Plumbers and pool and irrigation fitters cut plastic pressure pipe in trenches, under floors and up ladders. A saw leaves burrs and needs room to swing. They need a hand shear that goes through a 63 mm pipe cleanly, with one hand usually free to steady the pipe. It must cut metric pipe to ISO 161-1 and also 2 inch pipe of 60.3 mm.

The heaviest common job, 63 x 3 mm PVC, takes about 1,800 N at the pipe's centre. The user must be able to back out of a half-made cut, change a worn blade on site, and carry the tool shut in a bag. It will meet dust, mud and rain between 0 and 40 °C.

We are a hand-tool firm with our own assembly, machining and press shop. Regular suppliers do forging, casting, plastics and rubber moulding, wire forming, turning, heat treatment, welding, plating, painting and packaging, and stock standard hardware.

| Need | Target or limit |
|---|---|
| Largest pipe | 63 mm outside diameter |
| Hand force in that 1,800 N cut | 350 N at most, 110 mm out from the lever's pivot |
| Squeezes for a full cut | 15 at most |
| Length, any working position | 320 mm at most |
| Mass | 0.6 kg at most |
| Blade change | no tools |
| Backing out of a cut | at any point, with the hands on the grips |
| Carrying | stays shut until freed by hand |
| Life | 10,000 cuts, with blade changes |
| Factory cost | 28 dollars at most |
| Volume | 60,000 a year |

## Design

**What a 63 mm pipe asks of a hand**

1. **The torque.** The cradle leaves the pipe 4.5 mm of play all round. I take its centre as 46 mm from the blade's pivot, so the blade needs 1,800 N x 0.046 m = 83 N m. It swings through about 107° to clear the jaw and then pass right through the pipe.

2. **Many short pushes.** A plain shear with the lever fixed to the blade needs the hand at 83 / 350 = 237 mm. With 87 mm of blade in front, that is already 324 mm, before half a hand's width. Gearing the whole swing into one 43° squeeze needs 83 x 107 / 43 = 207 N m, or 1.9 kN at 110 mm. So I choose a ratchet.

3. **Thirteen squeezes.** The tooth pitch is 7.6°. The first squeeze turns the blade 15.6° and twelve more bring it to 106.8°. Each working push covers 11.3°, because the blade settles back 3.7° onto its holding pawl. Over 33° of lever that averages 83 x 11.3 / 33 = 28 N m, or 258 N at 110 mm. Eight squeezes would need about 17° a push and average 390 N. Twenty would break the limit of 15.

**Blade and ratchet in one plate**

4. **Teeth on the blade.** The teeth reach out to 44 mm and the pawls bear near 42 mm. At the bite the drive pawl pushes along a line about 30 mm from the blade's pivot, so it carries 83 / 0.030 = 2.8 kN. A separate ratchet wheel would add a joint carrying the full torque, and cost. The blade is O1 tool steel, 2.7 mm thick, blanked, hardened, ground and coated. A 5° bevel on each side keeps the wedge thin, and a 22° hone on each side supports the edge. Gullets have round R1.7 seats for pawl noses of R1.5.

5. **Two pawls.** One pushes and one holds, so the hand can relax between squeezes. The drive pawl is 2 mm C45 sheet folded to a U, 12 mm wide, which loads both sides of the lever's fork. The holding pawl is a flat 4 mm blank on the lever's pivot screw. It carries the pipe's spring-back straight into the body. Both are hardened after their eyes are reamed.

6. **Lever.** The pawl pin sits 13.5 mm from the lever's pivot and the lever's tip is about 155 mm from that pivot. Bumps on the handles end the 43° stroke. An extension spring between holding pawl and lever does two jobs: it seats the pawl and reopens the lever.

**Backing out without a button**

7. **A firm outward pull.** A release button would need a free thumb and its own linkage. Instead, the lever rests on a sprung plunger. Pulled up to 28° beyond rest, the lever lifts both pawls and the blade spring opens the jaw. The plunger's spring is preloaded by 6.5 mm x 20.8 N/mm = 135 N, at an arm of about 10 mm. That is about 10 N at 130 mm to begin, enough to keep the return spring from releasing a cut by accident.

**A body that guides a thin blade**

8. **Two cast halves.** Pressed steel plates would need separate hubs, spring posts, spacers and a handle, each with its own assembly cost. One deep casting would need a long narrow blade slot. Two A380 aluminium die castings form all of this, and at 60,000 a year they carry their dies. Zinc weighs 2.4 times as much. The castings weigh well over 0.1 kg, so that change would use up the mass limit. The lever is also A380.

9. **Guidance.** Hubs and a curved rail stand 3.0 mm apart, leaving 0.3 mm in all beside the bare blade. In the jaw the slot is 4.4 mm wide. The dies ask for draft, ribs of about 2 mm and one flat parting face.

10. **Bores that line up.** Two dowels stand 244 mm apart. The front half has a round hole for one and a slot for the other, pointing at the first, so scatter in their spacing cannot jam the halves. Each half is drilled and reamed in one set-up. The dowels also serve as the blade's closing stop and the latch's pivot.

11. **Pins.** Cutting force and pawl force together put up to 1.8 + 2.8 = 4.6 kN on the 5.96 mm blade pin, or 82 MPa in double shear. Its case-hardened surface resists bearing wear. The lever turns on a 5.9 mm shoulder screw and the pawl on a 4.9 mm pin, both of 42CrMo4.

**Blade out without tools**

12. **Pin and catch.** A screwed pivot would need a tool. A nylon thumb catch instead snaps into a groove in the blade pin. Slid 1.8 mm aside, it lets the pin be pushed out to the back. The groove is 2.5 mm wide, so the 2.7 mm blade cannot drop into it. The blade spring then rests on a cast parking post, while arc ribs hold its leg ready for the next blade.

13. **Grips and latch.** Soft TPE is moulded over ABS carriers. The handle's carrier is screwed on from below and the lever's is heat-staked. A glass-filled nylon latch hooks the lever's tip, and a wave washer keeps it swung out during work.

**Making**

- Die cast, machine and powder coat: both halves and the lever.
- Blank and harden: blade and pawls.
- Cold head: pins, stud, plunger and pivot screw, then groove, roll or harden as needed.
- Coil: the springs. Mould: grips, catch and latch.
- Buy: body, handle and grip screws, lock nut, washers, dowels and E-clip.

**Closing the body with every spring held**

1. Stake the lever's grip. Fit the holding pawl with its spring on a hollow slave pin, then the drive pawl, its spring, pin and clip.
2. Rivet the catch stud into the front half, lay in the catch springs and press on the catch.
3. Press the dowels into the back half. Lay in blade spring, plunger with spring, wave washer and latch.
4. Add the lever, close with the front half and drive two M4 screws and one M3.
5. Push the slave pin out with the pivot screw, fit its nut and screw on the handle's grip.
6. Slide in the blade and push its pin home until the catch snaps.

**Check against the brief**

| Target | Verdict |
|---|---|
| 63 mm pipe | Met: the cradle's radius is 36 mm against the pipe's 31.5 mm, and the open mouth is about 72 mm wide. Pipe of 60.3 mm fits too |
| 350 N at 110 mm | Missed at the bite: estimated 335 N without friction, about 360 N with it. At 120 mm it would be about 330 N, but the limit applies at 110 mm. The pawl pin must move in from 13.5 to 12.5 mm: 360 x 12.5 / 13.5 = 333 N. The drive pawl then lies at another angle to the ledge in the lever that lifts it, so the two have to be laid out anew. Friction is a guess, so this must be measured with the thicker blade below, and the pin moved further in if it passes 350 N. The last push then ends at least 15.6 / 13.5 = 1.2° sooner, with no tooth left for a fourteenth, so a trial cut must show that it still parts the pipe |
| 15 squeezes | Met: 13 |
| 320 mm | Met: 272 mm at rest, about 275 mm in the swing |
| 0.6 kg | Met as drawn: 0.54 kg, which leaves 0.06 kg for the thicker blade and castings below |
| Blade change | Met: no tools |
| Backing out | To be tested: the outward pull lifts both pawls, but the force it takes with a pinched blade is unknown |
| Stays shut | To be tested; the latch normally holds only about 1 N |
| 10,000 cuts | To be tested: 130,000 squeezes, with the lever spring's hooks the first concern |
| Dust and rain, 0 to 40 °C | To be tested: most metal parts are coated, plated or blackened, but nothing is sealed. Trial cuts are needed at both temperatures |
| 28 dollars | Not costed. Cast-in hubs and spring seats, standard hardware and dowels with second jobs serve it, but suppliers' prices and our own assembly time must still be added up |

These weak spots remain:

- Estimated local peaks at the hubs and lever ears reach or slightly pass A380's yield of about 160 MPa. Both need more metal, until the overload below stays under yield too, and the blade spring needs a wider coil to clear the back hub.
- Nothing limits overload. I estimate that 350 N at 120 mm at the very end of a stroke gives twice the rated blade torque and brings a tooth root near breaking. Moving the pawl pin in adds about a tenth to that torque. A tooth that snaps can hurt the squeezing hand, so the blade must be thicker. A breaking test has to set the size, which may raise the cutting force.
- At rest the grips measure about 125 mm over their outsides, 110 mm out. Small hands will need both hands to start a squeeze. That leaves them none to steady the pipe. A shorter stroke needs finer, weaker teeth, so I ask the buyer whether this may stand.

None of this is in the model that follows, and I will not release it until blade, blade spring, castings, drive pawl and pawl pin are changed, the tests named above are passed, the cost is shown to keep within 28 dollars and the buyer has answered on the grips.

design.py (build123d, millimetres) builds the pieces and their assembly, and ends with product, the parts list, where each made piece names the folder of its shop programs. Its other words: bodies: what moves as one, the first standing still; joins: how the copies of a body hold; joints: a tree, each at 0 in the pose drawn; after: joints that move first; holds_by: the pair that keeps a setting, or hand, or load; flexible: thin and springy; stops: copies that meet at the end of a range; followers: pushed along until they touch; springs: their two ends; order: each copy with the way it comes from, and how far; show: about six seconds of the product at work; stands: false if it is held, hung or bolted down; comes_out: pulls right out; yearly: how many are made in a year; spec: the ratings, loads, sizes and flows of such a product; aside: pushed off its place meanwhile; tolerances: datums, sizes and fits that matter, by piece. Part 1 of 2:

FILE: design.py
"""Ratcheting shear for plastic pipe. Pieces lie in XY with the blade's pivot at the origin; +Z is the front."""
from functools import cache
from math import cos, radians, sin, tan

from build123d import *


# Outlines are corners (x, y, radius); heights are measured from the middle plane.
DRAFT, CORE_DRAFT = 1.5, 3
CHEEK_Z, HANDLE_Z = 12.5, 11
FLOOR_Z, RIM, RIB, POCKET_R, CORE_R = 9, 2.5, 2, 1.5, 0.8
CRADLE_R = 36
PIVOT = Vector(32, -38)
LATCH_AT = Vector(146.5, 68)
STANDS_AT = 70
CHEEK = [(-78.3, -15.5, 3), (-87.2, -24.8, 4), (-79.5, -50, 38), (-46.5, -76.2, 50), (26.3, -51.1, 20), (40.9, -39.1, 6.5),
         (35.5, -26.5, 12), (36.5, -18, 1.3), (14, -38, 45), (-17.5, -33.8, 2.5), (-6, -21, 30), (-1.8, -12.5, 1), (6.5, -15.3, 2), (14.3, -1.3, 5), (30.5, 14.5, 45),
         (34.5, 43, 2), (19, 51.2, 6), (-1.5, 41.2, 100), (-19.5, 30.8, 4), (-11, 15, 38), (-10.3, -23.5, CRADLE_R),
         (-60, -37.5, CRADLE_R)]
SHOULDER, SHOULDER_R = [(8, 57, 0), (25, 43.8, 40), (40, 37.8, 0)], 7
HANDLE = [(35, -24, 2), (38, -13, 25), (61.5, 15.8, 80), (112, 46.8, 300), (151.7, 63.8, 4), (148.5, 80, 4), (54, 42, 10),
          (28, 44, 2), (22, 20, 10), (-20, -28, 2), (-16, -40, 2), (20, -40, 5)]
HANDLE_CROWN, HANDLE_R = [(8, 50.5, 0), (54, 34, 36), (95, 57, 300), (165, 85.5, 0)], 11.3
HANDLE_BEAD = [(39, 29, 0), (56, 19.5, 30), (92, 41.7, 200), (135.5, 62.5, 11), (140, 80, 0)]
HANDLE_BUMP = [(53, 9, 1), (58, 7, 2), (61.3, 10, 2), (58.5, 14.5, 1)]
HEAD_PANEL = [(5, 51, 1), (9.5, 43.5, 2), (2, 33, 30), (-8.3, 27.8, 2), (-1.8, 10.7, 2), (18.5, 23, 50), (29, 52, 1)]
LABEL = [(29.3, 18.5, 0.6), (41, 15.2, 0.6), (39.3, 11, 2), (33, -14.4, 2), (34.5, -21, 0.6), (18, -33, 0.6), (30.3, 13, 2)]
JAW_PANEL = [(-76, -60.5, 1), (-65.3, -50.4, 3), (-9.3, -54.6, 3), (2, -66.5, 1), (-35, -80, 1)]
JAW_GROOVE = [(-79, -56, 0), (-67.3, -45.3, 6), (-7.5, -49.8, 8), (5, -63, 0)]
SIGN_AT, SIGN_R, SIGN_TURN = (-73.5, -33), 10.5, 3
BEAD_W, BEAD_H, PANEL_DEEP, LABEL_DEEP = 2.4, 0.75, 0.8, 0.4
SCREWS = [(-37.5, -58.8), (46, 18)]
SCREW_SEAT, SCREW_SINK, SCREW_THREAD, SCREW_CLEARANCE = 6.5, 8.6, (4, 3), (4.5, 3.4)  # M4 and M3
GRIP_SCREW, GRIP_SCREW_SEAT, GRIP_SCREW_SINK = (101.5, 52.2), 2.5, 6.2
STOP_AT, STOP_D, LATCH_PIN_D = (-65, -53.9), 4, 3  # the blade's closing stop and the latch's pin are also the halves' dowels
DOWELS, DOWEL_L, DOWEL_FIT = [(STOP_AT, STOP_D), (LATCH_AT, LATCH_PIN_D)], 14, 0.03  # so much tight in the back half and free in the front
DOWEL_DEEP = DOWEL_L / 2 + 0.9
DOWEL_SLOT, DOWEL_LINE = 0.6, (LATCH_AT - STOP_AT).get_angle(Vector(1, 0))  # the front half takes the latch's pin in a slot, so much longer than wide, that points at the stop pin

# Inside the body
SLOT_Z, GUIDE_Z, SWEEP_Z = 2.2, 1.5, 3.8
HUB_R, HUB_FILLET, RAIL_R, SLOT_R = 5.5, 1.5, 40.8, 47.3
COIL_ROOM = [(-8.9, -10, 9.5), (10.5, -10, 9.5), (10.5, 10.2, 9.5), (-8.9, 10.2, 9.5)]  # oval, so that the blade spring's coil lies against the hub over its whole length
SPOKES = [-110, -45, -5, 35, 75]
TRACK_R, TRACK_W, TRACK_FROM, TRACK_TO = 32.5, 3, -43, 98  # the blade spring's hook runs between this rib of each half
RIBS = [((0, 0), (-10, 0)), ((-86, -37), (-68, -23)), ((-75, -56), (-58, -28)), ((-56, -68), (-48, -30)), ((-42, -70), (-25, -30)), ((-12, -66), (-8, -39.1)),
        ((-23.2, -67), (-23.2, -32.4)), ((-23.2, -47.8), (16.4, -47.8)), ((16.4, -56), (16.4, -36.4)),
        ((35.6, 18), (64, 17)), ((46, 18), (44, 44)), ((74, 20), (62, 46)), ((106, 41), (97, 62))]
BLADE_SLOT = [(-100, -72.5, 1), (-28, -33.5, 1), (20.3, 42, 1), (5.1, 72.4, 1), (-100, 60, 1)]
SWEEP_ROOM = [(-7, -8.8, 2), (45, -8.8, 2), (45, 45, 2), (-7, 45, 2)]  # for the blade spring's leg, in the back half
PAWL_ROOM = [(33, -40, 2), (33.1, -23, 0.8), (30.8, -21, 0.8), (35.7, -3, 3), (60, 0, 2), (60, -40, 2)]
SHOULDER_ROOM = [(5, 40.8, 1), (22, 36, 38), (33.5, 23, 1), (33, 33, 5), (15.5, 46.5, 2)]
NOSE_ROOM = [(23.6, -34.5, 8.2), (23.6, -60, 2), (50, -60, 2), (50, -9.9, 2)]
LATCH_ROOM = [(135.1, 68.75, 1), (144.7, 74.55, 3), (165, 74.55, 1), (165, 55.5, 1), (135.8, 63.4, 1)]
BLADE_POST, PARKING_POST, REST_R = (-0.65, -21.6), (24, -8.6), 2.2  # the blade spring lies on both while the blade is out

# Release plunger in the back half: the open lever rests on it, and only a firm pull beyond it lifts the pawls
PLUNGER_AT, PLUNGER_TRAVEL = Vector(28.6, -47.8, -4.6), 5
PLUNGER_D, STEM_L, COLLAR_T, TROUGH_PLAY = 4.7, 13.5, 2, 0.6
RELEASE_SPRING = dict(wire=1.7, outer=8.5, active_coils=13, free_length=41.5, fitted_length=35)

# Blade
BLADE_T, BLADE_PIN_D, EYE_R = 2.7, 6, 9.5  # thickness and eye
HONE, HONE_W, BEVEL = 22, 0.6, 5  # the edge's angles a side
TIP_LAND = 6  # the back's bevel ends so far from the tip and leaves a blunt land for the stop
TIP, POINT, ROOT = Vector(-30.5, 81.5), Vector(-19.7, 28.5), Vector(-8.7, 8.3)  # the edge's root
TOOTH_R, TOOTH_PITCH, TOOTH_LAND, TEETH, FIRST_TOOTH = 44, 7.6, 1.7, 14, -27.2
GULLET_R, SEAT_R, NOSE_R = 37.5, 1.7, 1.5  # face and ramp meet at GULLET_R in a round seat, which the pawls' noses fit
BLADE_BACK = [(39.5, -20.3, 1), (42.6, -18.8, 0.8), (45.8, -9.5, 3), (29, -4.5, 4), (26.2, 30, 40), (5.7, 70.7, 40), (-14, 85.1, 30)]
OVAL_AT, OVAL, SLIT_AT, SLIT, OPENING_TURN = (5.7, 52.5), (3.4, 2.1), (1.5, 45.4), (8, 3.6), 30  # the slit is as wide as a punch needs
BLADE_SWING = 107.5
SQUEEZES, FIRST_FEED, SETTLE = 13, 15.6, 3.7  # the blade's turn at the first squeeze, and back onto the holding pawl
BITE, MID_STROKE, MID_FEED = 10, 26, 6.2  # the lever at the end of its idle turn, and where the blade has made so much of its push

# Lever, about its pivot
PAWL_AT = Vector(13.5, 0)
PIVOT_D, PIN_D, PIN_PLAY = 6, 5, 0.1
NOSE_Z, ARM_Z, PAD_Z, FORK_Z, EAR_Z = 8, 10, 11, 6.5, 8.25
STROKE, RELEASE = 43, -28
NOSE = [(-23.8, 7.5, 7.5), (24, 7.5, 1), (24, -12, 1), (2.3, -15, 1), (-3.5, -11.9, 3.5), (-3.5, -6.7, 0.8)]  # its toe bears on the plunger
PAD = [(0.3, -13.7, 1.5), (8, -17, 15), (31.5, -15.5, 6), (37.5, -7.3, 2), (30.5, 3, 30), (21.2, 10.6, 2), (12, 2.2, 20)]
PAD_PANEL = [(5.7, -12.4, 0.8), (18, -12.7, 40), (28.7, -11.3, 0.8), (32.5, -6.6, 0.8), (27, 1, 25), (20.3, 5.6, 0.6), (23.8, -8.4, 8.3), (9, -7.7, 0.8)]
ARM = [(19, 9, 0.5), (40, 16, 60), (95, 6.5, 250), (131, -6.5, 200), (153.5, -16.7, 6), (153.5, -32, 4), (120, -24, 1), (28, -15, 1), (19, -6, 1)]
ARM_CROWN, ARM_R = [(14, -31.5, 0), (43, -8.7, 22), (88, -8.7, 110), (122, -17.8, 250), (145, -26.5, 20), (168, -41, 0)], 10.3
ARM_BEAD = [(28, 1.5, 0), (43, 9.8, 30), (88, 3.2, 250), (144.5, -16.3, 10), (148.5, -32, 0)]
ARM_BUMP = [(46.5, 12, 0.5), (47.3, 15.3, 1), (52.2, 15.1, 1), (53, 12, 0.5)]
ARM_LANDS, LAND_H = [[(21.5, 8.4, 0.5), (37, 12.8, 2), (37.3, 9.2, 1), (28, 3.9, 0.5)], [(30.5, 0.2, 0.5), (43.5, 6.2, 1.5), (45, 3, 1), (40.5, 0, 10), (35.5, -7.5, 0.5)]], 0.3
FORK = [(4.7, 25, 0), (5.8, -6, 0.8), (11, -6, 0.8), (11.5, -13.5, 1.5), (28.9, -13.5, 4), (42, -2, 4), (43, 25, 0)]
HUB_SLOT, HUB_SLOT_W = [(-13, 25, 0), (-11, -5, 0), (8, -5, 0), (8, 25, 0)], 4.7  # guides the holding pawl between thick cheeks
TAIL_ROOM, TAIL_ROOM_W = [(-11, -4.5, 0), (-13, -50, 0), (8.6, -50, 0), (7, -4.5, 0)], 7.2
SPRING_BED, SPRING_BED_W = [(4, -5, 0), (4, -13.5, 0), (30.5, -13.5, 4), (37.3, -8.3, 1), (37.5, -5, 0)], 8.4
SPRING_POST, SPRING_POST_R, SPRING_POST_TOP = Vector(38, -5.4), 1.8, -2.5  # the spring's hook lies at its foot
CROSS_RIBS, SLIDE_DRAFT, NOTCH_W = (33, 50, 82, 114, 145), 2, 7
NOTCH = [(146.5, -20, 0.8), (148.6, -20, 0.8), (149.5, -22.9, 0.5), (158, -23.4, 0.8), (159, -50, 0), (140.5, -50, 0)]  # with a lip for the latch's barb
PIN_SINK, PIN_SEAT, PIN_BOSS_R = 7.6, 10, 4.2

# Pawls; the drive pawl's web lies along X. The lever spring, hooked in the holding pawl's tail, pulls that pawl in and the lever open
PAWL_TURN, HOLD_TURN = -24.8, -11.6
PAWL_T, PAWL_BEND, PAWL_W, PAWL_EYE = 2, 3, 12, PIN_D + PIN_PLAY
WEB_TOP, WEB_FRONT, WEB_REAR = 13, -16, -1.5
PAWL_LEG = [(-10, 6.5, 2), (-5.7, -2, 5), (-1.35, -7.1, 0.8), (7.6, -1.55, 5.5), (2.9, 5.6, 3), (WEB_REAR, 6.5, 1)]  # eye and heel
HOLD_T, HOLD_EYE = 4, PIVOT_D + PIN_PLAY
HOOK_AT, HOOK_D, HOOK_SINK = Vector(4.1, -10), 2.5, 5  # countersunk from both faces, so that the hook swivels on a narrow land
HOLD = [(-3.6, 16.3, NOSE_R), (0.5, 6.9, 1.5), (-6.4, 1.1, 5), (0, -8.5, 4), (1, -12.6, 1.5), (7.1, -15.3, 0.6),
        (7.1, -8.1, 3), (2.3, -5.5, 2), (5.5, 0.5, 5), (5, 8.4, 4)]  # the back is relieved for the spring's coil, which swings 60 degrees about the hole
LEVER_SPRING = dict(wire=0.8, outer=6.5, active_coils=22, free_length=29.1, fitted_length=38.6)  # lengths over the hooks, no initial tension
HOOK_L, HOOK_WRAP = 5.3, 170  # each hook stands so far beyond the coil, and is open enough to pass the tail

# Grips: a rigid carrier under a soft skin. keys: first place and pitch; ribs: first place, count and length; posts: places along the crown
PROUD, SKIN, GRIP_T, BACK_WALL, FLARE, GRIP_GAP, GRIP_PLAY = 0.8, 1.5, 2.7, 2.1, 10, 0.15, 0.3
POST_D, POST_L, POST_PILOT, POST_FLOOR = 4.4, 10.5, 1.7, 2.8  # the handle's carrier is screwed on from below
POST_SEAT, POST_SINK, POST_CLEARANCE, POST_PAD = 13, 4.8, 2.6, 7
PEG_D, PEG_HOLE, PEG_HEAD, PEG_L = 3.1, 3.4, 5, 6.5  # the lever's carrier is heat-staked inside the channel
GRIPS = {
    "handle": dict(crown=HANDLE_CROWN, radius=HANDLE_R, side=-1, pull=110, keys=(31, 16.5), ribs=(63, 10, 13), posts=(77, 116),
                   carrier=[(27, 51, 0), (43.5, 27.2, 18), (62, 27.3, 26), (97, 48.7, 200), (134.3, 66.2, 9), (139, 85, 0)],
                   skin=[(29.5, 52, 0), (44.7, 29.9, 15), (61.3, 30, 24), (96, 51, 200), (132, 68, 6.5), (136.3, 85, 0)]),
    "lever": dict(crown=ARM_CROWN, radius=ARM_R, side=1, pull=-102, keys=(19.5, 17.7), ribs=(78.5, 8, 8), posts=(52, 92, 128),
                  carrier=[(145.5, -38, 0), (142.3, -19.3, 7), (100, -3.5, 300), (42, 2.8, 12), (33, -28, 0)],
                  skin=[(142.8, -37, 0), (140, -21.2, 4.5), (99.5, -6, 300), (43.8, 0, 9.5), (35.7, -27, 0)])}
KEYS, KEY = 6, [(-1.5, -2, 0), (2.5, -1, 0.7), (2.5, 1, 0.7), (-1.5, 2, 0)]
GRIP_RIB_PITCH, GRIP_RIB_W, GRIP_RIB_H = 7.3, 3, 0.5
SWELL_AT, SWELL_R, SWELL_TUBE, SWELL_SKIN = (62.7, 14.3), 16.5, 8.5, 2.3

# Thumb catch, about its stud; it slides along X
STUD_AT, CATCH_TURN, CATCH_TRAVEL, CATCH_Z = Vector(7, -5), -29, 1.8, 12.7
CATCH_PLACE = Location(STUD_AT, CATCH_TURN)
PIN_AT = -STUD_AT.rotate(Axis.Z, -CATCH_TURN)
CATCH = [(-6.5, -10, 1), (1.8, -11, 1), (4.9, -7.5, 1), (4.9, 7.5, 1), (1.8, 11, 1), (-6.5, 10, 1)]
WING_H, DISH_H, DISH_R, BOSS_R, BOSS_H = 4.8, 3.7, 56, 4.5, 6.8
STUD_D, STUD_TOP, STUD_GRIP, STUD_PLAY = 4, 26.5, 0.08, 0.7  # the slot's play is that of its wide end
COLLAR_D, COLLAR_H, TAIL_D, STUD_WASHER = 6.5, 1, 3.1, (7, 3.2, 0.5)  # the stud is riveted into its slot between collar and washer
LIP_T, LIP_W, LIP_REACH, LEAD_IN = 1.6, 5.8, 1.1, 0.8  # the lip forks round the groove of the blade pin
WING_AT, WING_ROOM, LUG, WING_BED = 6.5, (-4.9, 3, 2.8, 1.4), 2, 1.2
CATCH_SPRING = dict(wire=0.3, outer=2.5, active_coils=7, free_length=7.3, fitted_length=5.8)

# Latch, about its pin
LATCH_Z, LATCH_SWING = 3.2, -34
LATCH_PLAY, LATCH_CORE_W = 0.25, 2.4
WAVE_WASHER, WASHER_SINK = (10, 3.2, 0.15, 1.25), 0.3
LATCH = [(-9.5, -5, 1), (3.5, -6.9, 7), (11, -3.6, 14), (24.3, -5.7, 1.2), (23.6, -10.8, 1), (21.6, -12.2, 1), (19.2, -12.3, 0.7), (20.9, -14.5, 0.7),
         (27.3, -11.8, 3), (30.5, -6.6, 3), (38.3, -5.9, 0.8), (22.5, 2.8, 50), (6.5, 6.2, 20), (-3.8, 6.2, 6.2)]  # the barb on its finger
LATCH_HUB, LATCH_STEP = ((-2, 0), 11.5), 0.3
LATCH_RIB = ([(24.5, -0.5, 0), (31.3, -3.8, 1.2), (26.5, -7.2, 0)], 1.8, 0.5)
LATCH_CORE = [(-12, -30, 0), (-11, 3.8, 1), (6, 3.8, 20), (21.5, 0.8, 30), (31, -4.2, 0.8), (31.8, -30, 0)]

# Pins: half sections (radius, z) from back to front
BLADE_PIN_R, GROOVE = (BLADE_PIN_D - 0.04) / 2, (2, 12.7, 15.2)  # the groove takes the catch's lip on a coated body, and is narrower than the blade is thick
PIN_R, PIVOT_R, CROSS = (PIN_D - PIN_PLAY) / 2, (PIVOT_D - PIN_PLAY) / 2, (4, 1.1, 2.2)
NUT_SEAT = -CHEEK_Z - 0.2  # the nut tightens on the pivot screw's shoulder and leaves the ears free
CLIP_GROOVE = (1.6, -PAD_Z - 0.85, -PAD_Z - 0.2)  # takes an E-clip DIN 6799 3.2
BLADE_PIN = [(4.6, -CHEEK_Z - 2), (5, -CHEEK_Z - 1.6), (5, -CHEEK_Z), (BLADE_PIN_R, -CHEEK_Z), (BLADE_PIN_R, 20.3), (2.4, 21.5)]
PAWL_PIN = [(2.1, -13.2), (PIN_R, -12.9), (PIN_R, PIN_SEAT + 0.1), (3.4, PIN_SEAT + 0.1), (3.4, 11.5), (3.1, 11.8)]
PIVOT_SCREW = [(1.6, -20), (2, -19.6), (2, NUT_SEAT), (PIVOT_R - 0.15, NUT_SEAT), (PIVOT_R, NUT_SEAT + 0.4), (PIVOT_R, CHEEK_Z), (4.5, CHEEK_Z), (4.5, 13.7), (4, 14.1)]
NECK_Z, COLLAR_Z = FLOOR_Z - 0.2, CHEEK_Z + 0.1
WASHER_Z = NECK_Z - STUD_WASHER[2]
RIVET_HEAD = [(1.8, WASHER_Z - 0.7), (2.1, WASHER_Z - 0.4), (2.1, WASHER_Z)]
STUD = [(TAIL_D / 2, WASHER_Z), (TAIL_D / 2, NECK_Z), (STUD_D / 2, NECK_Z), (STUD_D / 2, COLLAR_Z), (COLLAR_D / 2, COLLAR_Z), (COLLAR_D / 2, COLLAR_Z + COLLAR_H),
        (STUD_D / 2, COLLAR_Z + COLLAR_H), (STUD_D / 2, STUD_TOP - 0.3), (1.7, STUD_TOP)]
SPRING_SEAT = -STEM_L - COLLAR_T
ROD_END = SPRING_SEAT - RELEASE_SPRING["fitted_length"] + PLUNGER_TRAVEL
PLUNGER = [(2, ROD_END), (PLUNGER_D / 2, ROD_END + 0.4), (PLUNGER_D / 2, SPRING_SEAT), (RELEASE_SPRING["outer"] / 2, SPRING_SEAT),
           (RELEASE_SPRING["outer"] / 2, -STEM_L), (PLUNGER_D / 2, -STEM_L), (PLUNGER_D / 2, -0.3), (2.1, 0)]

# Torsion springs: wire, coil radius, wrap in degrees, legs, and the degrees by which fitting winds them up
BLADE_SPRING = dict(wire=1.1, radius=7.5, wrap=1744, legs=(24, 31.55), preload=45, hook=(90, 3.2))
PAWL_SPRING = dict(wire=0.8, radius=3.25, wrap=2648, legs=(33, 12.3), preload=36, hook=(180, 4.5))
COIL_GAP, HOOK_BEND = 0.04, 1.2


def polar(r, angle):
    return r * cos(radians(angle)), r * sin(radians(angle))


def path(corners, close=False):
    """Straight lines from corner to corner, joined by tangent arcs."""
    spots, ends, arcs = [Vector(c[:2]) for c in corners], [], []
    for before, spot, after, (_, _, r) in zip(spots[-1:] + spots, spots, spots[1:] + spots[:1], corners):
        come, go = (spot - before).normalized(), (after - spot).normalized()
        back = r * (go - come).length / (go + come).length
        ends.append((spot - come * back, spot + go * back))
        if r:
            arcs.append(Edge.make_tangent_arc(ends[-1][0], come, ends[-1][1]))
    lines = [Edge.make_line(a[1], b[0]) for a, b in zip(ends, ends[1:] + ends[:close])]
    return Wire(lines + arcs)


def outline(corners):
    with BuildSketch() as sketch:
        make_face(path(corners, close=True).edges())
    return sketch.face()


def band(corners, width):
    """A strip with round ends along a line."""
    with BuildSketch() as sketch:
        SlotArc(path(corners), width)
    return sketch.face()


def box(long, wide, r):
    return [(x * long / 2, y * wide / 2, r) for x, y in ((-1, -1), (1, -1), (1, 1), (-1, 1))]


def disc(at, r):
    return Face(Wire.make_circle(r, Plane((*tuple(at)[:2], 0))))


def slab(face, z0, z1, angle=DRAFT, edge=0):
    """A face drawn from z0 to z1, narrowing by the draft angle, its far edge rounded."""
    with BuildPart() as part:
        extrude(face, abs(z1 - z0), dir=(0, 0, 1))
        draft(part.faces().sort_by(Axis.Z)[1:-1], Plane.XY, angle)
        if edge:
            fillet(part.faces().sort_by(Axis.Z)[-1].edges(), edge)
    return (part.part if z1 > z0 else part.part.mirror(Plane.XY)).moved(Location((0, 0, z0)))


@cache
def rounded(name, depth=0, reach=45):
    """A handle's round back, at a depth under the grip's surface; its flanks flare toward the other handle."""
    grip = GRIPS[name]
    line, r, side = path(grip["crown"]), grip["radius"], grip["side"]
    apex = r - (r - depth) / sin(radians(FLARE))
    wide = (reach - apex) * tan(radians(FLARE))
    across = Plane(line @ 0, x_dir=(line % 0).rotate(Axis.Z, 90 * side), z_dir=line % 0)
    with BuildPart() as part:
        sweep(across * outline([(apex, 0, r - depth), (reach, -wide, 0), (reach, wide, 0)]), line)
    return part.part

@cache
def grip_field(name, layer, play=0):
    """What the carrier or the skin covers, seen from the side. Keys of the carrier reach into the skin."""
    grip = GRIPS[name]
    with BuildPart() as part:
        field = outline(grip[layer])
        add(slab(Face(field.outer_wire().offset_2d(play, Kind.INTERSECTION)) if play else field, CHEEK_Z, 0))
        if layer == "skin":
            first, step = grip["keys"]
            for k in range(KEYS):
                at = path(grip["skin"]).position_at(first + k * step, PositionMode.LENGTH)
                extrude(Location(at, grip["pull"]) * outline(KEY), CHEEK_Z, mode=Mode.SUBTRACT)
        elif name == "handle":
            add(slab(disc(GRIP_SCREW, GRIP_SCREW_SINK / 2 + 0.6 + play), CHEEK_Z, 0))
        mirror(about=Plane.XY)
    return part.part


@cache
def under_skin(name):
    with BuildPart() as part:
        add(rounded(name, SKIN))
        if name == "lever":
            with Locations(SWELL_AT):
                Torus(SWELL_R, SWELL_TUBE - SWELL_SKIN)
    return part.part

def post_places(name):
    """On a grip's crown, with Z into the handle along the mould's pull."""
    grip = GRIPS[name]
    return [Location(Plane(path(grip["crown"]).position_at(far, PositionMode.LENGTH), x_dir=(0, 0, 1), z_dir=(*polar(-1, grip["pull"]), 0))) for far in grip["posts"]]


def posts(name, profile):
    return [place * turned(profile) for place in post_places(name)]


def screw_posts():
    return [post - pilot for post, pilot in zip(posts("handle", [(POST_D / 2 + 0.1, SKIN + 0.5), (POST_D / 2, POST_L)]),
                                                posts("handle", [(POST_PILOT / 2, POST_FLOOR), (POST_PILOT / 2, POST_L)]))]


def pegs(long):
    return posts("lever", [(PEG_D / 2, SKIN + 0.6), (PEG_D / 2 - (long - SKIN) * tan(radians(0.6)), long)])


@cache
def saddle(name):
    with BuildPart() as part:
        add(grip_field(name, "carrier") & rounded(name))
        add(rounded(name, GRIP_T - GRIP_GAP), mode=Mode.SUBTRACT)
        add(grip_field(name, "skin") - under_skin(name), mode=Mode.SUBTRACT)
    return part.part


@cache
def grip_outside(name):
    line, (first, count, long) = path(GRIPS[name]["crown"]), GRIPS[name]["ribs"]
    spots = [(first + k * GRIP_RIB_PITCH) / line.length for k in range(count)]
    with BuildPart() as part:
        with BuildSketch(*[Plane(line @ u, x_dir=(0, 0, 1), z_dir=(line % u).rotate(Axis.Z, 90)) for u in spots]):
            SlotOverall(long, GRIP_RIB_W)
        extrude(amount=4, both=True)
        add(rounded(name, -GRIP_RIB_H), mode=Mode.INTERSECT)
        add(rounded(name))
        if name == "lever":
            with Locations(SWELL_AT):
                Torus(SWELL_R, SWELL_TUBE)
    return part.part


def make_skin(name):
    with BuildPart() as part:
        add(grip_outside(name) & grip_field(name, "skin"))
        add(under_skin(name), mode=Mode.SUBTRACT)
    return part.part


@cache
def body_outside():
    """One half, solid: the cheek with its panels, and the handle with its bead, bump and rebate."""
    with BuildPart() as handle:
        add(slab(outline(HANDLE), 0, HANDLE_Z, edge=1))
        add(rounded("handle", PROUD, 110), mode=Mode.INTERSECT)
        add(slab(outline(LABEL), HANDLE_Z + 0.1, HANDLE_Z - LABEL_DEEP), mode=Mode.SUBTRACT)
        add(slab(band(HANDLE_BEAD, BEAD_W + 0.5), 0, HANDLE_Z + BEAD_H) & rounded("handle", PROUD - BEAD_H))
        add(slab(outline(HANDLE_BUMP), 0, HANDLE_Z - 2, edge=0.6))
    with BuildSketch() as sign:
        with Locations(SIGN_AT):
            RegularPolygon(SIGN_R, 3, rotation=SIGN_TURN)
        fillet(sign.vertices(), 2.8)
    with BuildPart() as part:
        add(slab(outline(CHEEK), 0, CHEEK_Z, edge=0.7))
        line = path(SHOULDER)
        across = Plane(line @ 0, x_dir=(line % 0).rotate(Axis.Z, -90), z_dir=-(line % 0))
        sweep(across * outline([(0, -1, 0), (0.5, CHEEK_Z - 0.3, SHOULDER_R), (10, CHEEK_Z + 0.5, 0), (-9, 16, 0), (-9, -1, 0)]), line, mode=Mode.SUBTRACT)
        for panel in (outline(HEAD_PANEL), outline(JAW_PANEL), band(JAW_GROOVE, BEAD_W)):
            add(slab(panel, CHEEK_Z + 0.1, CHEEK_Z - PANEL_DEEP, 20), mode=Mode.SUBTRACT)
        add(slab(sign.face(), CHEEK_Z + 0.1, CHEEK_Z - LABEL_DEEP, 20), mode=Mode.SUBTRACT)
        add(slab(Face(sign.wire().offset_2d(-1.5)), CHEEK_Z - 1, CHEEK_Z, 10))
        add(slab(Face(sign.wire().offset_2d(-2.5)), CHEEK_Z + 0.1, CHEEK_Z - LABEL_DEEP, 10), mode=Mode.SUBTRACT)
        add(handle.part)
        add(grip_field("handle", "carrier", GRIP_PLAY) - rounded("handle", GRIP_T), mode=Mode.SUBTRACT)
    return part.part


@cache
def body_pockets():
    """The hollows between rim, ribs, rail and bosses."""
    with BuildSketch() as sketch:
        add([outline(CHEEK), outline(HANDLE)])
        offset(amount=-RIM)
        with BuildSketch(mode=Mode.SUBTRACT):
            Circle(RAIL_R)
            Circle(RAIL_R - RIB, mode=Mode.SUBTRACT)
            Circle(HUB_R)
            SlotArc(Edge.make_circle(TRACK_R, start_angle=TRACK_FROM, end_angle=TRACK_TO), TRACK_W)
            tie = (polar(TRACK_R, TRACK_TO), polar(RAIL_R - RIB, TRACK_TO))
            for a, b in [*RIBS, tie, *[((0, 0), polar(RAIL_R - RIB, angle)) for angle in SPOKES]]:
                SlotCenterPoint((Vector(a) + b) / 2, b, RIB)
            with Locations(SCREWS):
                Circle(SCREW_SINK / 2 + 1.2)
            with Locations(GRIP_SCREW):
                Circle(GRIP_SCREW_SINK / 2 + 1.2)
            with Locations(LATCH_AT):
                Circle(16)
            with Locations(STOP_AT):
                Circle(STOP_D / 2 + RIM)
            add(Face(outline(NOSE_ROOM).outer_wire().offset_2d(RIB)))
            for place in post_places("handle"):
                with Locations(Location(place.position, GRIPS["handle"]["pull"])):
                    Rectangle(4 * POST_SEAT, RIB)
                    SlotCenterPoint((-1.5 * POST_SEAT, 0), (-POST_SEAT + 0.5, 0), POST_PAD)
    return [Face(face.outer_wire().offset_2d(-POCKET_R).offset_2d(POCKET_R)) for face in sketch.faces()]


def pocket(face):
    """In the handle, a pocket's floor follows the round back."""
    with BuildPart() as part:
        add(slab(face, 0, FLOOR_Z, CORE_DRAFT))
        if min(face.center().X, face.center().Y) > 25:
            add(rounded("handle", GRIP_T + BACK_WALL, 110), mode=Mode.INTERSECT)
        fillet([edge for edge in part.edges() if edge.center().Z > 0.01], CORE_R)
    return part.part


@cache
def body_hollow():
    """What the die's core forms in both halves: pockets, the blade's slot beside hub and rail, and room for what moves."""
    with BuildPart() as part:
        add(slab(outline(BLADE_SLOT), 0, SLOT_Z, CORE_DRAFT))
        add(slab(disc((0, 0), SLOT_R), 0, SLOT_Z, CORE_DRAFT))
        add(slab(disc((0, 0), RAIL_R + 0.2), FLOOR_Z, GUIDE_Z, 1) - slab(disc((0, 0), RAIL_R - RIB - 0.2), GUIDE_Z, FLOOR_Z, 1), mode=Mode.SUBTRACT)
        add(slab(disc((0, 0), HUB_R + 0.2), FLOOR_Z, GUIDE_Z, 1), mode=Mode.SUBTRACT)
        add([pocket(face) for face in body_pockets()])
        add(slab(outline(SHOULDER_ROOM), 0, FLOOR_Z - 1, CORE_DRAFT, 0.5))
        for room, top in ((PAWL_ROOM, FORK_Z), (NOSE_ROOM, EAR_Z), (LATCH_ROOM, LATCH_Z + LATCH_PLAY)):
            add(slab(outline(room), 0, top, CORE_DRAFT))
        add(slab(disc(SCREWS[1], SCREW_THREAD[0] - 0.8), 0, SLOT_Z, CORE_DRAFT))
        add(slab(disc(STOP_AT, STOP_D / 2 + 0.8), 0, SLOT_Z, CORE_DRAFT))
        room = POST_D / 2 + GRIP_PLAY
        bore = [(room, 0), (room, POST_L), (POST_CLEARANCE / 2, POST_L), (POST_CLEARANCE / 2, POST_SEAT), (POST_SINK / 2, POST_SEAT), (POST_SINK / 2, 22)]
        add([split(post, Plane.XY, mode=Mode.PRIVATE) for post in posts("handle", bore)])
    return part.part


@cache
def front_outside():
    with BuildPart() as part:
        add(body_outside())
        add(CATCH_PLACE * slab(disc((CATCH_TRAVEL / 2, 0), STUD_D), FLOOR_Z, CHEEK_Z))
        near, far, wide, high = WING_ROOM
        for side in (-1, 1):  # each spring lies squeezed in its bed, against a lug, before the catch goes on
            bed = Pos((near + far - LUG) / 2, side * WING_AT) * outline(box(far - near - LUG + 0.3, wide, 0.2))
            add(CATCH_PLACE * slab(bed, CHEEK_Z + 0.1, CHEEK_Z - WING_BED), mode=Mode.SUBTRACT)
            lug = Pos(far - LUG / 2, side * WING_AT) * outline(box(LUG, wide - 0.4, 0.4))
            add(CATCH_PLACE * slab(lug, CHEEK_Z - WING_BED, CATCH_Z + high - 0.3))
        sinks = [*[(at, SCREW_SINK, SCREW_SEAT) for at in SCREWS], (GRIP_SCREW, GRIP_SCREW_SINK, GRIP_SCREW_SEAT)]
        add([slab(disc(spot, d / 2 + (CHEEK_Z - seat) * tan(radians(2))), CHEEK_Z, seat, 2) for spot, d, seat in sinks], mode=Mode.SUBTRACT)
    return part.part


@cache
def front_inside():
    with BuildPart() as part:
        add(body_hollow())
        for d, z0, z1 in ((STUD_WASHER[0] + 1.4, 0, FLOOR_Z), (STUD_D + STUD_PLAY, FLOOR_Z - 0.1, CHEEK_Z)):
            with BuildSketch() as slot:
                SlotCenterPoint(((CATCH_TRAVEL - 0.25) / 2, 0), (0, 0), d)
            add(CATCH_PLACE * slab(slot.face(), z0, z1))
    return part.part


def back_hub():
    """It stands free of its spokes inside the blade spring's coil, and is rounded into the floor."""
    foot = HUB_R + 0.1
    top = foot - (FLOOR_Z - GUIDE_Z) * tan(radians(CORE_DRAFT))
    with BuildPart() as part:
        with BuildSketch(Plane.XZ):
            add(outline([(0, GUIDE_Z, 0), (top, GUIDE_Z, 0), (foot, FLOOR_Z, HUB_FILLET), (foot + 2 * HUB_FILLET, FLOOR_Z, 0), (0, CHEEK_Z, 0)]))
        revolve(axis=Axis.Z)
    return part.part


@cache
def back_inside():
    with BuildPart() as part:
        add(body_hollow())
        add(slab(outline(SWEEP_ROOM) & disc((0, 0), RAIL_R - RIB - 1), 0, SWEEP_Z, CORE_DRAFT))
        add(slab(outline(COIL_ROOM), 0, FLOOR_Z, CORE_DRAFT, CORE_R))
        add(back_hub(), mode=Mode.SUBTRACT)
        for spot, top in ((BLADE_POST, SLOT_Z), (PARKING_POST, GUIDE_Z)):
            add(slab(disc(spot, REST_R), FLOOR_Z, top, CORE_DRAFT), mode=Mode.SUBTRACT)
        long, wide = RELEASE_SPRING["fitted_length"] + COLLAR_T, RELEASE_SPRING["outer"] + 2 * TROUGH_PLAY
        trough = outline(box(long + 2 * FLOOR_Z * tan(radians(DRAFT)), wide, 0.5))
        add(Pos(PLUNGER_AT.X - STEM_L - long / 2, PLUNGER_AT.Y) * slab(trough, 0, FLOOR_Z))
        guide = outline(box(STEM_L, PLUNGER_D + TROUGH_PLAY, 0.5))
        add(Pos(PLUNGER_AT.X - STEM_L / 2 - COLLAR_T, PLUNGER_AT.Y) * slab(guide, 0, PLUNGER_D / 2 - PLUNGER_AT.Z + 0.2))
    return part.part


def half(outside, inside, screw_holes, dowel_holes):
    with BuildPart() as part:
        add(outside)
        add(inside, mode=Mode.SUBTRACT)
        with BuildSketch():
            for spots, d in (([(0, 0)], BLADE_PIN_D), ([PIVOT], PIVOT_D), (SCREWS, screw_holes[0]), ([GRIP_SCREW], screw_holes[1])):
                with Locations(spots):
                    Circle(d / 2)
        extrude(amount=CHEEK_Z, mode=Mode.SUBTRACT)
        extrude(dowel_holes, DOWEL_DEEP, dir=(0, 0, 1), mode=Mode.SUBTRACT)
    return part.part


def make_front_half():
    with BuildSketch() as dowel_holes:
        with Locations(STOP_AT):
            Circle((STOP_D + DOWEL_FIT) / 2)
        with Locations(LATCH_AT):
            SlotCenterToCenter(DOWEL_SLOT, LATCH_PIN_D + DOWEL_FIT, rotation=DOWEL_LINE)
    return half(front_outside(), front_inside(), SCREW_CLEARANCE, dowel_holes.faces())


def make_back_half():
    return half(body_outside(), back_inside(), SCREW_THREAD, [disc(spot, (d - DOWEL_FIT) / 2) for spot, d in DOWELS]).mirror(Plane.XY)


@cache
def lever_outside():
    with BuildPart() as part:
        add(slab(outline(ARM), 0, ARM_Z, edge=0.7) & rounded("lever", PROUD))
        add(slab(band(ARM_BEAD, BEAD_W + 0.5), 0, ARM_Z + BEAD_H) & rounded("lever", PROUD - BEAD_H))
        add([slab(outline(land), 0, ARM_Z + LAND_H) & rounded("lever", PROUD - LAND_H) for land in ARM_LANDS])
        add(slab(outline(ARM_BUMP), 0, ARM_Z - 0.5, edge=0.4))
        add(slab(outline(NOSE), 0, NOSE_Z, edge=0.4))
        add(slab(outline(PAD), 0, PAD_Z, edge=0.7))
        add(slab(outline(PAD_PANEL), PAD_Z + 0.1, PAD_Z - 0.5, 20), mode=Mode.SUBTRACT)
        add(slab(disc(PAWL_AT, PIN_BOSS_R), 0, PIN_SEAT))
        mirror(about=Plane.XY)
        add(slab(disc(PAWL_AT, PIN_SINK / 2), PAD_Z + 0.1, PIN_SEAT, CORE_DRAFT), mode=Mode.SUBTRACT)
        add(grip_field("lever", "carrier", GRIP_PLAY) - rounded("lever", GRIP_T), mode=Mode.SUBTRACT)
    return part.part


def tapering(room, width, way):
    """Gives a room the draft of a slide that draws out along Y; width is across Z at y = 0."""
    with BuildPart() as part:
        add(room)
        split(bisect_by=Plane((0, 0, width / 2), z_dir=(0, way * sin(radians(SLIDE_DRAFT)), -cos(radians(SLIDE_DRAFT)))))
        split(bisect_by=Plane.XY)
        mirror(about=Plane.XY)
    return part.part


def prism(corners):
    return Solid.extrude(outline(corners), (0, 0, CHEEK_Z))


@cache
def lever_channel():
    """The cells of the arm, the fork with the ledges that lift the drive pawl, and the bed and post of the lever spring."""
    with BuildPart() as cells:
        for front, rear in zip(CROSS_RIBS, CROSS_RIBS[1:]):
            add(prism([(front + 2.5, -35, 0), (rear - 2.5, -35, 0), (rear - 0.5, 25, 0), (front + 0.5, 25, 0)]))
        add(rounded("lever", GRIP_T + BACK_WALL), mode=Mode.INTERSECT)
    with BuildPart() as part:
        add(tapering(cells.part, 2 * FORK_Z, 1))
        fillet([edge for edge in part.edges() if edge.center().Y < 24], CORE_R)
        for room, wide in ((prism(FORK), 2 * FORK_Z), (prism(HUB_SLOT), HUB_SLOT_W), (prism(SPRING_BED) - prism(TAIL_ROOM), SPRING_BED_W)):
            add(tapering(room, wide, 1))
        add(Pos(SPRING_POST.X) * Rot(X=-90) * slab(disc((0, 0), SPRING_POST_R + 0.2), SPRING_POST_TOP - 10, SPRING_POST_TOP, edge=0.5), mode=Mode.SUBTRACT)
    return part.part


def lever_notches():
    """For the holding pawl's tail and for the latch."""
    return [tapering(prism(room), wide, -1) for room, wide in ((TAIL_ROOM, TAIL_ROOM_W), (NOTCH, NOTCH_W))]


def make_lever():
    with BuildPart() as part:
        add(lever_outside())
        add([lever_channel(), *lever_notches()], mode=Mode.SUBTRACT)
        add(posts("lever", [(PEG_HOLE / 2, 0), (PEG_HOLE / 2, PEG_L)]), mode=Mode.SUBTRACT)
        Hole(PIVOT_D / 2)
        with Locations(PAWL_AT):
            Hole(PIN_D / 2)
    return part.part

def catch_outside():
    with BuildPart() as part:
        add(slab(outline(CATCH), 0, WING_H, edge=0.4))
        with Locations((0, 0, DISH_H + DISH_R)):
            Cylinder(DISH_R, 20, rotation=(0, 90, 0), mode=Mode.SUBTRACT)
        add(slab(disc((0, 0), BOSS_R), 1, BOSS_H, edge=0.5))
        add(slab(Pos(PIN_AT.X + LIP_REACH + LIP_W / 2, PIN_AT.Y) * outline(box(LIP_W, LIP_W, 0.4)), 0, LIP_T))
        add(slab(disc(PIN_AT, BLADE_PIN_R + 0.3), WING_H, LIP_T), mode=Mode.SUBTRACT)
        add(slab(disc(PIN_AT, GROOVE[0] + 0.15), LIP_T, 0), mode=Mode.SUBTRACT)
    return part.part

def catch_inside():
    """The stud's bore and collar, a room for each spring, and a lead-in for the blade pin."""
    near, far, wide, high = WING_ROOM
    with BuildPart() as part:
        Cylinder((STUD_D - STUD_GRIP) / 2, BOSS_H, align=(Align.CENTER, Align.CENTER, Align.MIN))
        for side in (-1, 1):
            add(slab(Pos((near + far) / 2, side * WING_AT) * outline(box(far - near, wide, 0.4)), 0, high, 0.5))
        add(slab(disc((0, 0), COLLAR_D / 2 + 0.15), 0, COLLAR_Z + COLLAR_H - CATCH_Z))
        add(slab(disc(PIN_AT, GROOVE[0] + 0.1 + LEAD_IN), 0, LIP_T - 0.4, 35))
    return part.part


def make_thumb_catch():
    with BuildPart() as part:
        add(catch_outside())
        add(catch_inside(), mode=Mode.SUBTRACT)
    return part.part


def latch_outside():
    line, wide, high = LATCH_RIB
    with BuildPart() as part:
        add(slab(outline(LATCH), 0, LATCH_Z + LATCH_STEP, edge=0.4))
        add(slab(disc(*LATCH_HUB), LATCH_Z + 1, LATCH_Z), mode=Mode.SUBTRACT)
        add(slab(band(line, wide), LATCH_Z, LATCH_Z + LATCH_STEP + high, 15))
        mirror(about=Plane.XY)
        Hole(LATCH_PIN_D / 2 + 0.1)
        add(slab(disc((0, 0), WAVE_WASHER[0] / 2 + 0.2), -LATCH_Z, -LATCH_Z + WASHER_SINK), mode=Mode.SUBTRACT)
    return part.part


def latch_channel():
    return tapering(prism(LATCH_CORE), LATCH_CORE_W, -1)


def make_latch():
    with BuildPart() as part:
        add(latch_outside())
        add(latch_channel(), mode=Mode.SUBTRACT)
    return part.part


def blade_corners():
    faces = [FIRST_TOOTH - k * TOOTH_PITCH for k in range(TEETH, 0, -1)]
    tooth = ((TOOTH_R, 0, 0.5), (TOOTH_R, TOOTH_LAND, 0.5), (GULLET_R, TOOTH_PITCH, SEAT_R))
    teeth = [(*polar(r, face + ahead), corner) for face in faces for r, ahead, corner in tooth]
    seat = [(*polar(RAIL_R, faces[0] - 3), 0.8), (*polar(RAIL_R + 0.7, faces[0]), SEAT_R)]  # lifts the holding pawl from the rail behind the last tooth
    return [(TIP.X, TIP.Y, 0), (POINT.X, POINT.Y, 0), (ROOT.X, ROOT.Y, 0), (-EYE_R, 0, 8), (*polar(EYE_R, faces[0]), 3), (-16, -22, 30), *seat, *teeth, *BLADE_BACK]


def pawl_leg_corners():
    top = WEB_TOP - PAWL_T - PAWL_BEND
    return [(WEB_REAR, top, 0), (WEB_FRONT, top, 0), (WEB_FRONT, top - 1.5, 1), *PAWL_LEG]


def make_blade():
    with BuildPart() as part:
        with BuildSketch():
            add(outline(blade_corners()))
            Circle(BLADE_PIN_D / 2, mode=Mode.SUBTRACT)
            with Locations(OVAL_AT):
                Ellipse(*OVAL, rotation=OPENING_TURN, mode=Mode.SUBTRACT)
            with Locations(SLIT_AT):
                SlotOverall(*SLIT, rotation=OPENING_TURN + 90, mode=Mode.SUBTRACT)
        extrude(amount=BLADE_T / 2, both=True)
        hone = HONE_W * tan(radians(HONE))
        for start, end, past in ((TIP, POINT, 4), (POINT, ROOT, 0)):
            along = (end - start).normalized()
            with BuildSketch(Plane(end + along * past, x_dir=along.rotate(Axis.Z, 90), z_dir=along)):
                Polygon((0, 0), (HONE_W, hone), (20, hone + (20 - HONE_W) * tan(radians(BEVEL))), (-2, BLADE_T), (-2, 0), align=None)
                mirror(about=Plane.XZ)
            extrude(amount=-(end - start).length - 15, mode=Mode.SUBTRACT)
        with BuildSketch():
            add(outline(blade_corners()))
            up = (TIP - POINT).normalized()
            split(bisect_by=Plane(TIP - up * TIP_LAND, z_dir=up))
        extrude(amount=BLADE_T / 2, dir=(0, 0, -1))
    return part.part


def make_holding_pawl():
    with BuildPart() as part:
        with BuildSketch():
            add(outline(HOLD))
            Circle(HOLD_EYE / 2, mode=Mode.SUBTRACT)
        extrude(amount=HOLD_T / 2)
        with Locations(HOOK_AT + (0, 0, HOLD_T / 2)):
            CounterSinkHole(HOOK_D / 2, HOOK_SINK / 2, counter_sink_angle=90)
        mirror(about=Plane.XY)
    return part.part


def make_drive_pawl():
    with BuildPart() as part:
        with BuildSketch(Plane.XY.offset(PAWL_W / 2 - PAWL_T)):
            add(outline(pawl_leg_corners()))
            Circle(PAWL_EYE / 2, mode=Mode.SUBTRACT)
        extrude(amount=PAWL_T)
        mirror(about=Plane.XY)
        with BuildSketch(Plane.YZ.offset(WEB_FRONT)):
            with Locations((WEB_TOP - PAWL_W / 2, 0)):
                RectangleRounded(PAWL_W, PAWL_W, PAWL_BEND + PAWL_T)
                RectangleRounded(PAWL_W - 2 * PAWL_T, PAWL_W - 2 * PAWL_T, PAWL_BEND, mode=Mode.SUBTRACT)
            split(bisect_by=Plane.YZ.offset(WEB_TOP - PAWL_T - PAWL_BEND))
        extrude(amount=WEB_REAR - WEB_FRONT)
        with BuildSketch():
            with Locations((WEB_FRONT + NOSE_R, WEB_TOP - NOSE_R)):
                Rectangle(2 * NOSE_R, 2 * NOSE_R, align=(Align.MAX, Align.MIN))
                Circle(NOSE_R, mode=Mode.SUBTRACT)
        extrude(amount=PAWL_W, both=True, mode=Mode.SUBTRACT)
    return part.part


def torsion_spring(wire, radius, wrap, legs, preload, hook=None):
    """Wound up the Z axis; the first leg arrives along +Y. hook: how far its bend is turned from the coil's, and its length."""
    pitch, out = wire + COIL_GAP, Vector(polar(1, wrap + 90))
    with BuildPart() as part:
        with BuildLine() as line:
            coil = Helix(pitch, pitch * wrap / 360, radius)
            Line((radius, -legs[0]), coil @ 0)
            leg = Line(coil @ 1, coil @ 1 + out * legs[1])
            if hook:
                toward = Vector(polar(-1, wrap)).rotate(Axis((0, 0, 0), out), hook[0])
                bend = TangentArc(leg @ 1, leg @ 1 + (out + toward) * HOOK_BEND * wire, tangent=out)
                Line(bend @ 1, bend @ 1 + toward * hook[1])
        with BuildSketch(Plane((radius, -legs[0], 0), z_dir=(0, 1, 0))):
            Circle(wire / 2)
        sweep(path=line.wire())
    return part.part


def turned(profile, groove=None):
    with BuildPart() as part:
        with BuildSketch(Plane.XZ):
            Polygon((0, profile[0][1]), *profile, (0, profile[-1][1]), align=None)
            if groove:
                r, z0, z1 = groove
                Polygon((r, z0), (r + 2, z0), (r + 2, z1), (r, z1), align=None, mode=Mode.SUBTRACT)
        revolve(axis=Axis.Z)
    return part.part


def cross(long, wide):
    """The corners of a screwdriver's recess."""
    return [tuple(Vector(p).rotate(Axis.Z, 90 * k))[:2] for k in range(4) for p in ((long / 2, -wide / 2), (long / 2, wide / 2), (wide / 2, wide / 2))]


def screw(profile, recess):
    with BuildPart() as part:
        add(turned(profile))
        with BuildSketch(Plane.XY.offset(profile[-1][1])):
            Polygon(cross(*recess[:2]), align=None)
        extrude(amount=-recess[2], mode=Mode.SUBTRACT)
    return part.part


def pan_screw(d, long, head, high):
    return screw([(0.39 * d, -long), (d / 2, 0.12 * d - long), (d / 2, 0), (head / 2, 0), (head / 2, 0.45 * high), (0.43 * head, 0.78 * high), (0.3 * head, high)],
                 (1.05 * d, 0.25 * d, 0.55 * d))


def ring(outer, bore, high):
    with BuildPart() as part:
        with BuildSketch():
            Circle(outer / 2)
            Circle(bore / 2, mode=Mode.SUBTRACT)
        extrude(amount=high)
    return part.part


def make_blade_pin():
    return turned(BLADE_PIN, GROOVE)


def make_pawl_pin():
    return turned(PAWL_PIN, CLIP_GROOVE)


def make_catch_stud():
    return turned(RIVET_HEAD + STUD)


def make_pivot_screw():
    return screw(PIVOT_SCREW, CROSS)


def make_plunger():
    return turned(PLUNGER)


def coil_spring(wire, outer, fitted_length, **_):
    return ring(outer, outer - 2 * wire, fitted_length)


def dowel(d):
    return turned([(0.4 * d, 0), (d / 2, 0.1 * d), (d / 2, DOWEL_L - 0.1 * d), (0.4 * d, DOWEL_L)])


def tapping_screw():
    return screw([(0.2, -9.5), (1.1, -7.75), (1.1, 0), (2.1, 0), (2.1, 1.05), (1.4, 1.8)], (2.3, 0.55, 1.2))


def make_catch_spring():
    return coil_spring(**CATCH_SPRING)


def make_lock_nut():
    with BuildPart() as part:
        with BuildSketch():
            RegularPolygon(3.5, 6, major_radius=False)
        extrude(amount=3.2)
        add(turned([(3.3, 3.2), (3.3, 4.5), (2.8, 5)]))
        Hole(2)
    return part.part


def make_wave_washer():
    """Drawn at its free height, which the latch squeezes by a third."""
    outer, bore, thick, high = WAVE_WASHER
    with BuildPart() as part:
        with BuildSketch(Plane.XZ):
            with BuildLine():
                arcs = [ThreePointArc((-outer / 2 - 0.1, high - thick + z), (0, z), (outer / 2 + 0.1, high - thick + z)) for z in (0, thick)]
                for end in (0, 1):
                    Line(arcs[0] @ end, arcs[1] @ end)
            make_face()
        extrude(amount=outer, both=True)
        add(ring(outer, bore, high), mode=Mode.INTERSECT)
    return part.part


def make_clip():
    with BuildPart() as part:
        add(ring(7, 3.2, 0.6))
        with BuildSketch():
            Polygon((0, 1.35), (0, -1.35), (2, -1.35), (4, -2.2), (4, 2.2), (2, 1.35), align=None)
        extrude(amount=0.6, mode=Mode.SUBTRACT)
    return part.part


def make_handle_carrier():
    with BuildPart() as part:
        add([saddle("handle"), *screw_posts()])
    return part.part


def make_lever_carrier():
    with BuildPart() as part:
        add(posts("lever", [(PEG_HEAD / 2, GRIP_T), (PEG_HEAD / 2, PEG_L)]))
        add(rounded("lever", GRIP_T + BACK_WALL), mode=Mode.INTERSECT)
        add([*pegs(PEG_L), saddle("lever")])
    return part.part


def make_handle_skin():
    return make_skin("handle")


def make_lever_skin():
    return make_skin("lever")


def make_blade_spring():
    return torsion_spring(**BLADE_SPRING)


def make_lever_spring():
    """The coil as a plain tube, with a hook at each end."""
    wire, outer, long = (LEVER_SPRING[size] for size in ("wire", "outer", "fitted_length"))
    r = (outer - wire) / 2
    with BuildPart() as part:
        with BuildLine(Plane.XZ) as hook:
            shank = Line((r, HOOK_L + wire), (r, outer / 2))
            JernArc(shank @ 1, shank % 1, r, -HOOK_WRAP)
        with BuildSketch(Plane((r, 0, HOOK_L + wire))):
            Circle(0.49 * wire)
        sweep(path=hook.wire())
        mirror(about=Plane.XY.offset(long / 2))
        add(Pos(Z=HOOK_L) * coil_spring(wire, outer, long - 2 * HOOK_L))
    return part.part


def make_release_spring():
    return coil_spring(**RELEASE_SPRING)


def make_drive_pawl_spring():
    return torsion_spring(**PAWL_SPRING)


# Places
UPRIGHT = Location((0, 0, STANDS_AT), (90, 0, 0))
ON_LEVER, ON_CATCH, ON_LATCH = UPRIGHT * Pos(PIVOT), UPRIGHT * CATCH_PLACE, UPRIGHT * Pos(LATCH_AT)
ON_PAWL = ON_LEVER * Pos(PAWL_AT)
BLADE_COIL = UPRIGHT * Pos(Z=BLADE_SPRING["wire"] / 2 - FLOOR_Z) * Rot(Z=-30)
HOOK = HOOK_AT.rotate(Axis.Z, HOLD_TURN)
LEVER_COIL = ON_LEVER * Location(Plane(HOOK, x_dir=(0, 0, -1), z_dir=SPRING_POST - HOOK)) * Pos(Z=HOOK_D / 2 - LEVER_SPRING["wire"] - 0.1)
ON_PLUNGER = UPRIGHT * Pos(PLUNGER_AT) * Rot(Y=90)
RELEASE_COIL = ON_PLUNGER * Pos(Z=ROD_END - PLUNGER_TRAVEL)
PAWL_COIL = ON_PAWL * Pos(Z=3.1) * Rot(180, 0, 89.1)
WING_COILS = [ON_CATCH * Pos(WING_ROOM[0], side * WING_AT, CHEEK_Z - WING_BED + CATCH_SPRING["outer"] / 2) * Rot(Y=90) for side in (-1, 1)]
FRONT, BACK = (0, -1, 0), (0, 1, 0)


def at(place, *point):
    return tuple((place * Pos(*point or (0, 0, 0))).position)


def way(angle, far=1):
    x, z = polar(far, angle)
    return x, 0, z


def tips(copy, place, spring, first, second):
    radius, wrap, legs = spring["radius"], spring["wrap"], spring["legs"]
    end = Vector(*polar(radius, wrap), (spring["wire"] + COIL_GAP) * wrap / 360) + polar(legs[1], wrap + 90)
    return {"copy": copy, "from": [first, at(place, radius, -legs[0], 0)], "to": [second, at(place, *end)]}


def ends(copy, place, spring, first, second):
    return {"copy": copy, "from": [first, at(place)], "to": [second, at(place, 0, 0, spring["fitted_length"])]}


def squeeze(k):
    """The drive pawl takes up its tooth and pushes it on; as the lever opens, the blade settles on the holding pawl.
    The last squeeze brings that pawl no new tooth, and the blade follows the lever back."""
    reach = FIRST_FEED + k * TOOTH_PITCH
    start = reach - TOOTH_PITCH - SETTLE
    middle = {"lever": MID_STROKE, "blade": start + MID_FEED}
    back = [{"lever": STROKE - 14, "blade": reach - SETTLE}] if k < SQUEEZES - 1 else [middle, {"lever": BITE, "blade": start}]
    return [{"move": move, "seconds": 0.08} for move in ({"lever": BITE if k else 1}, middle, {"lever": STROKE, "blade": reach}, *back, {"lever": 0})]


def made(name, material, finish, **more):
    return {name: {"folder": name.lower().replace(" ", "_"), "material": material, "finish": finish, **more}}
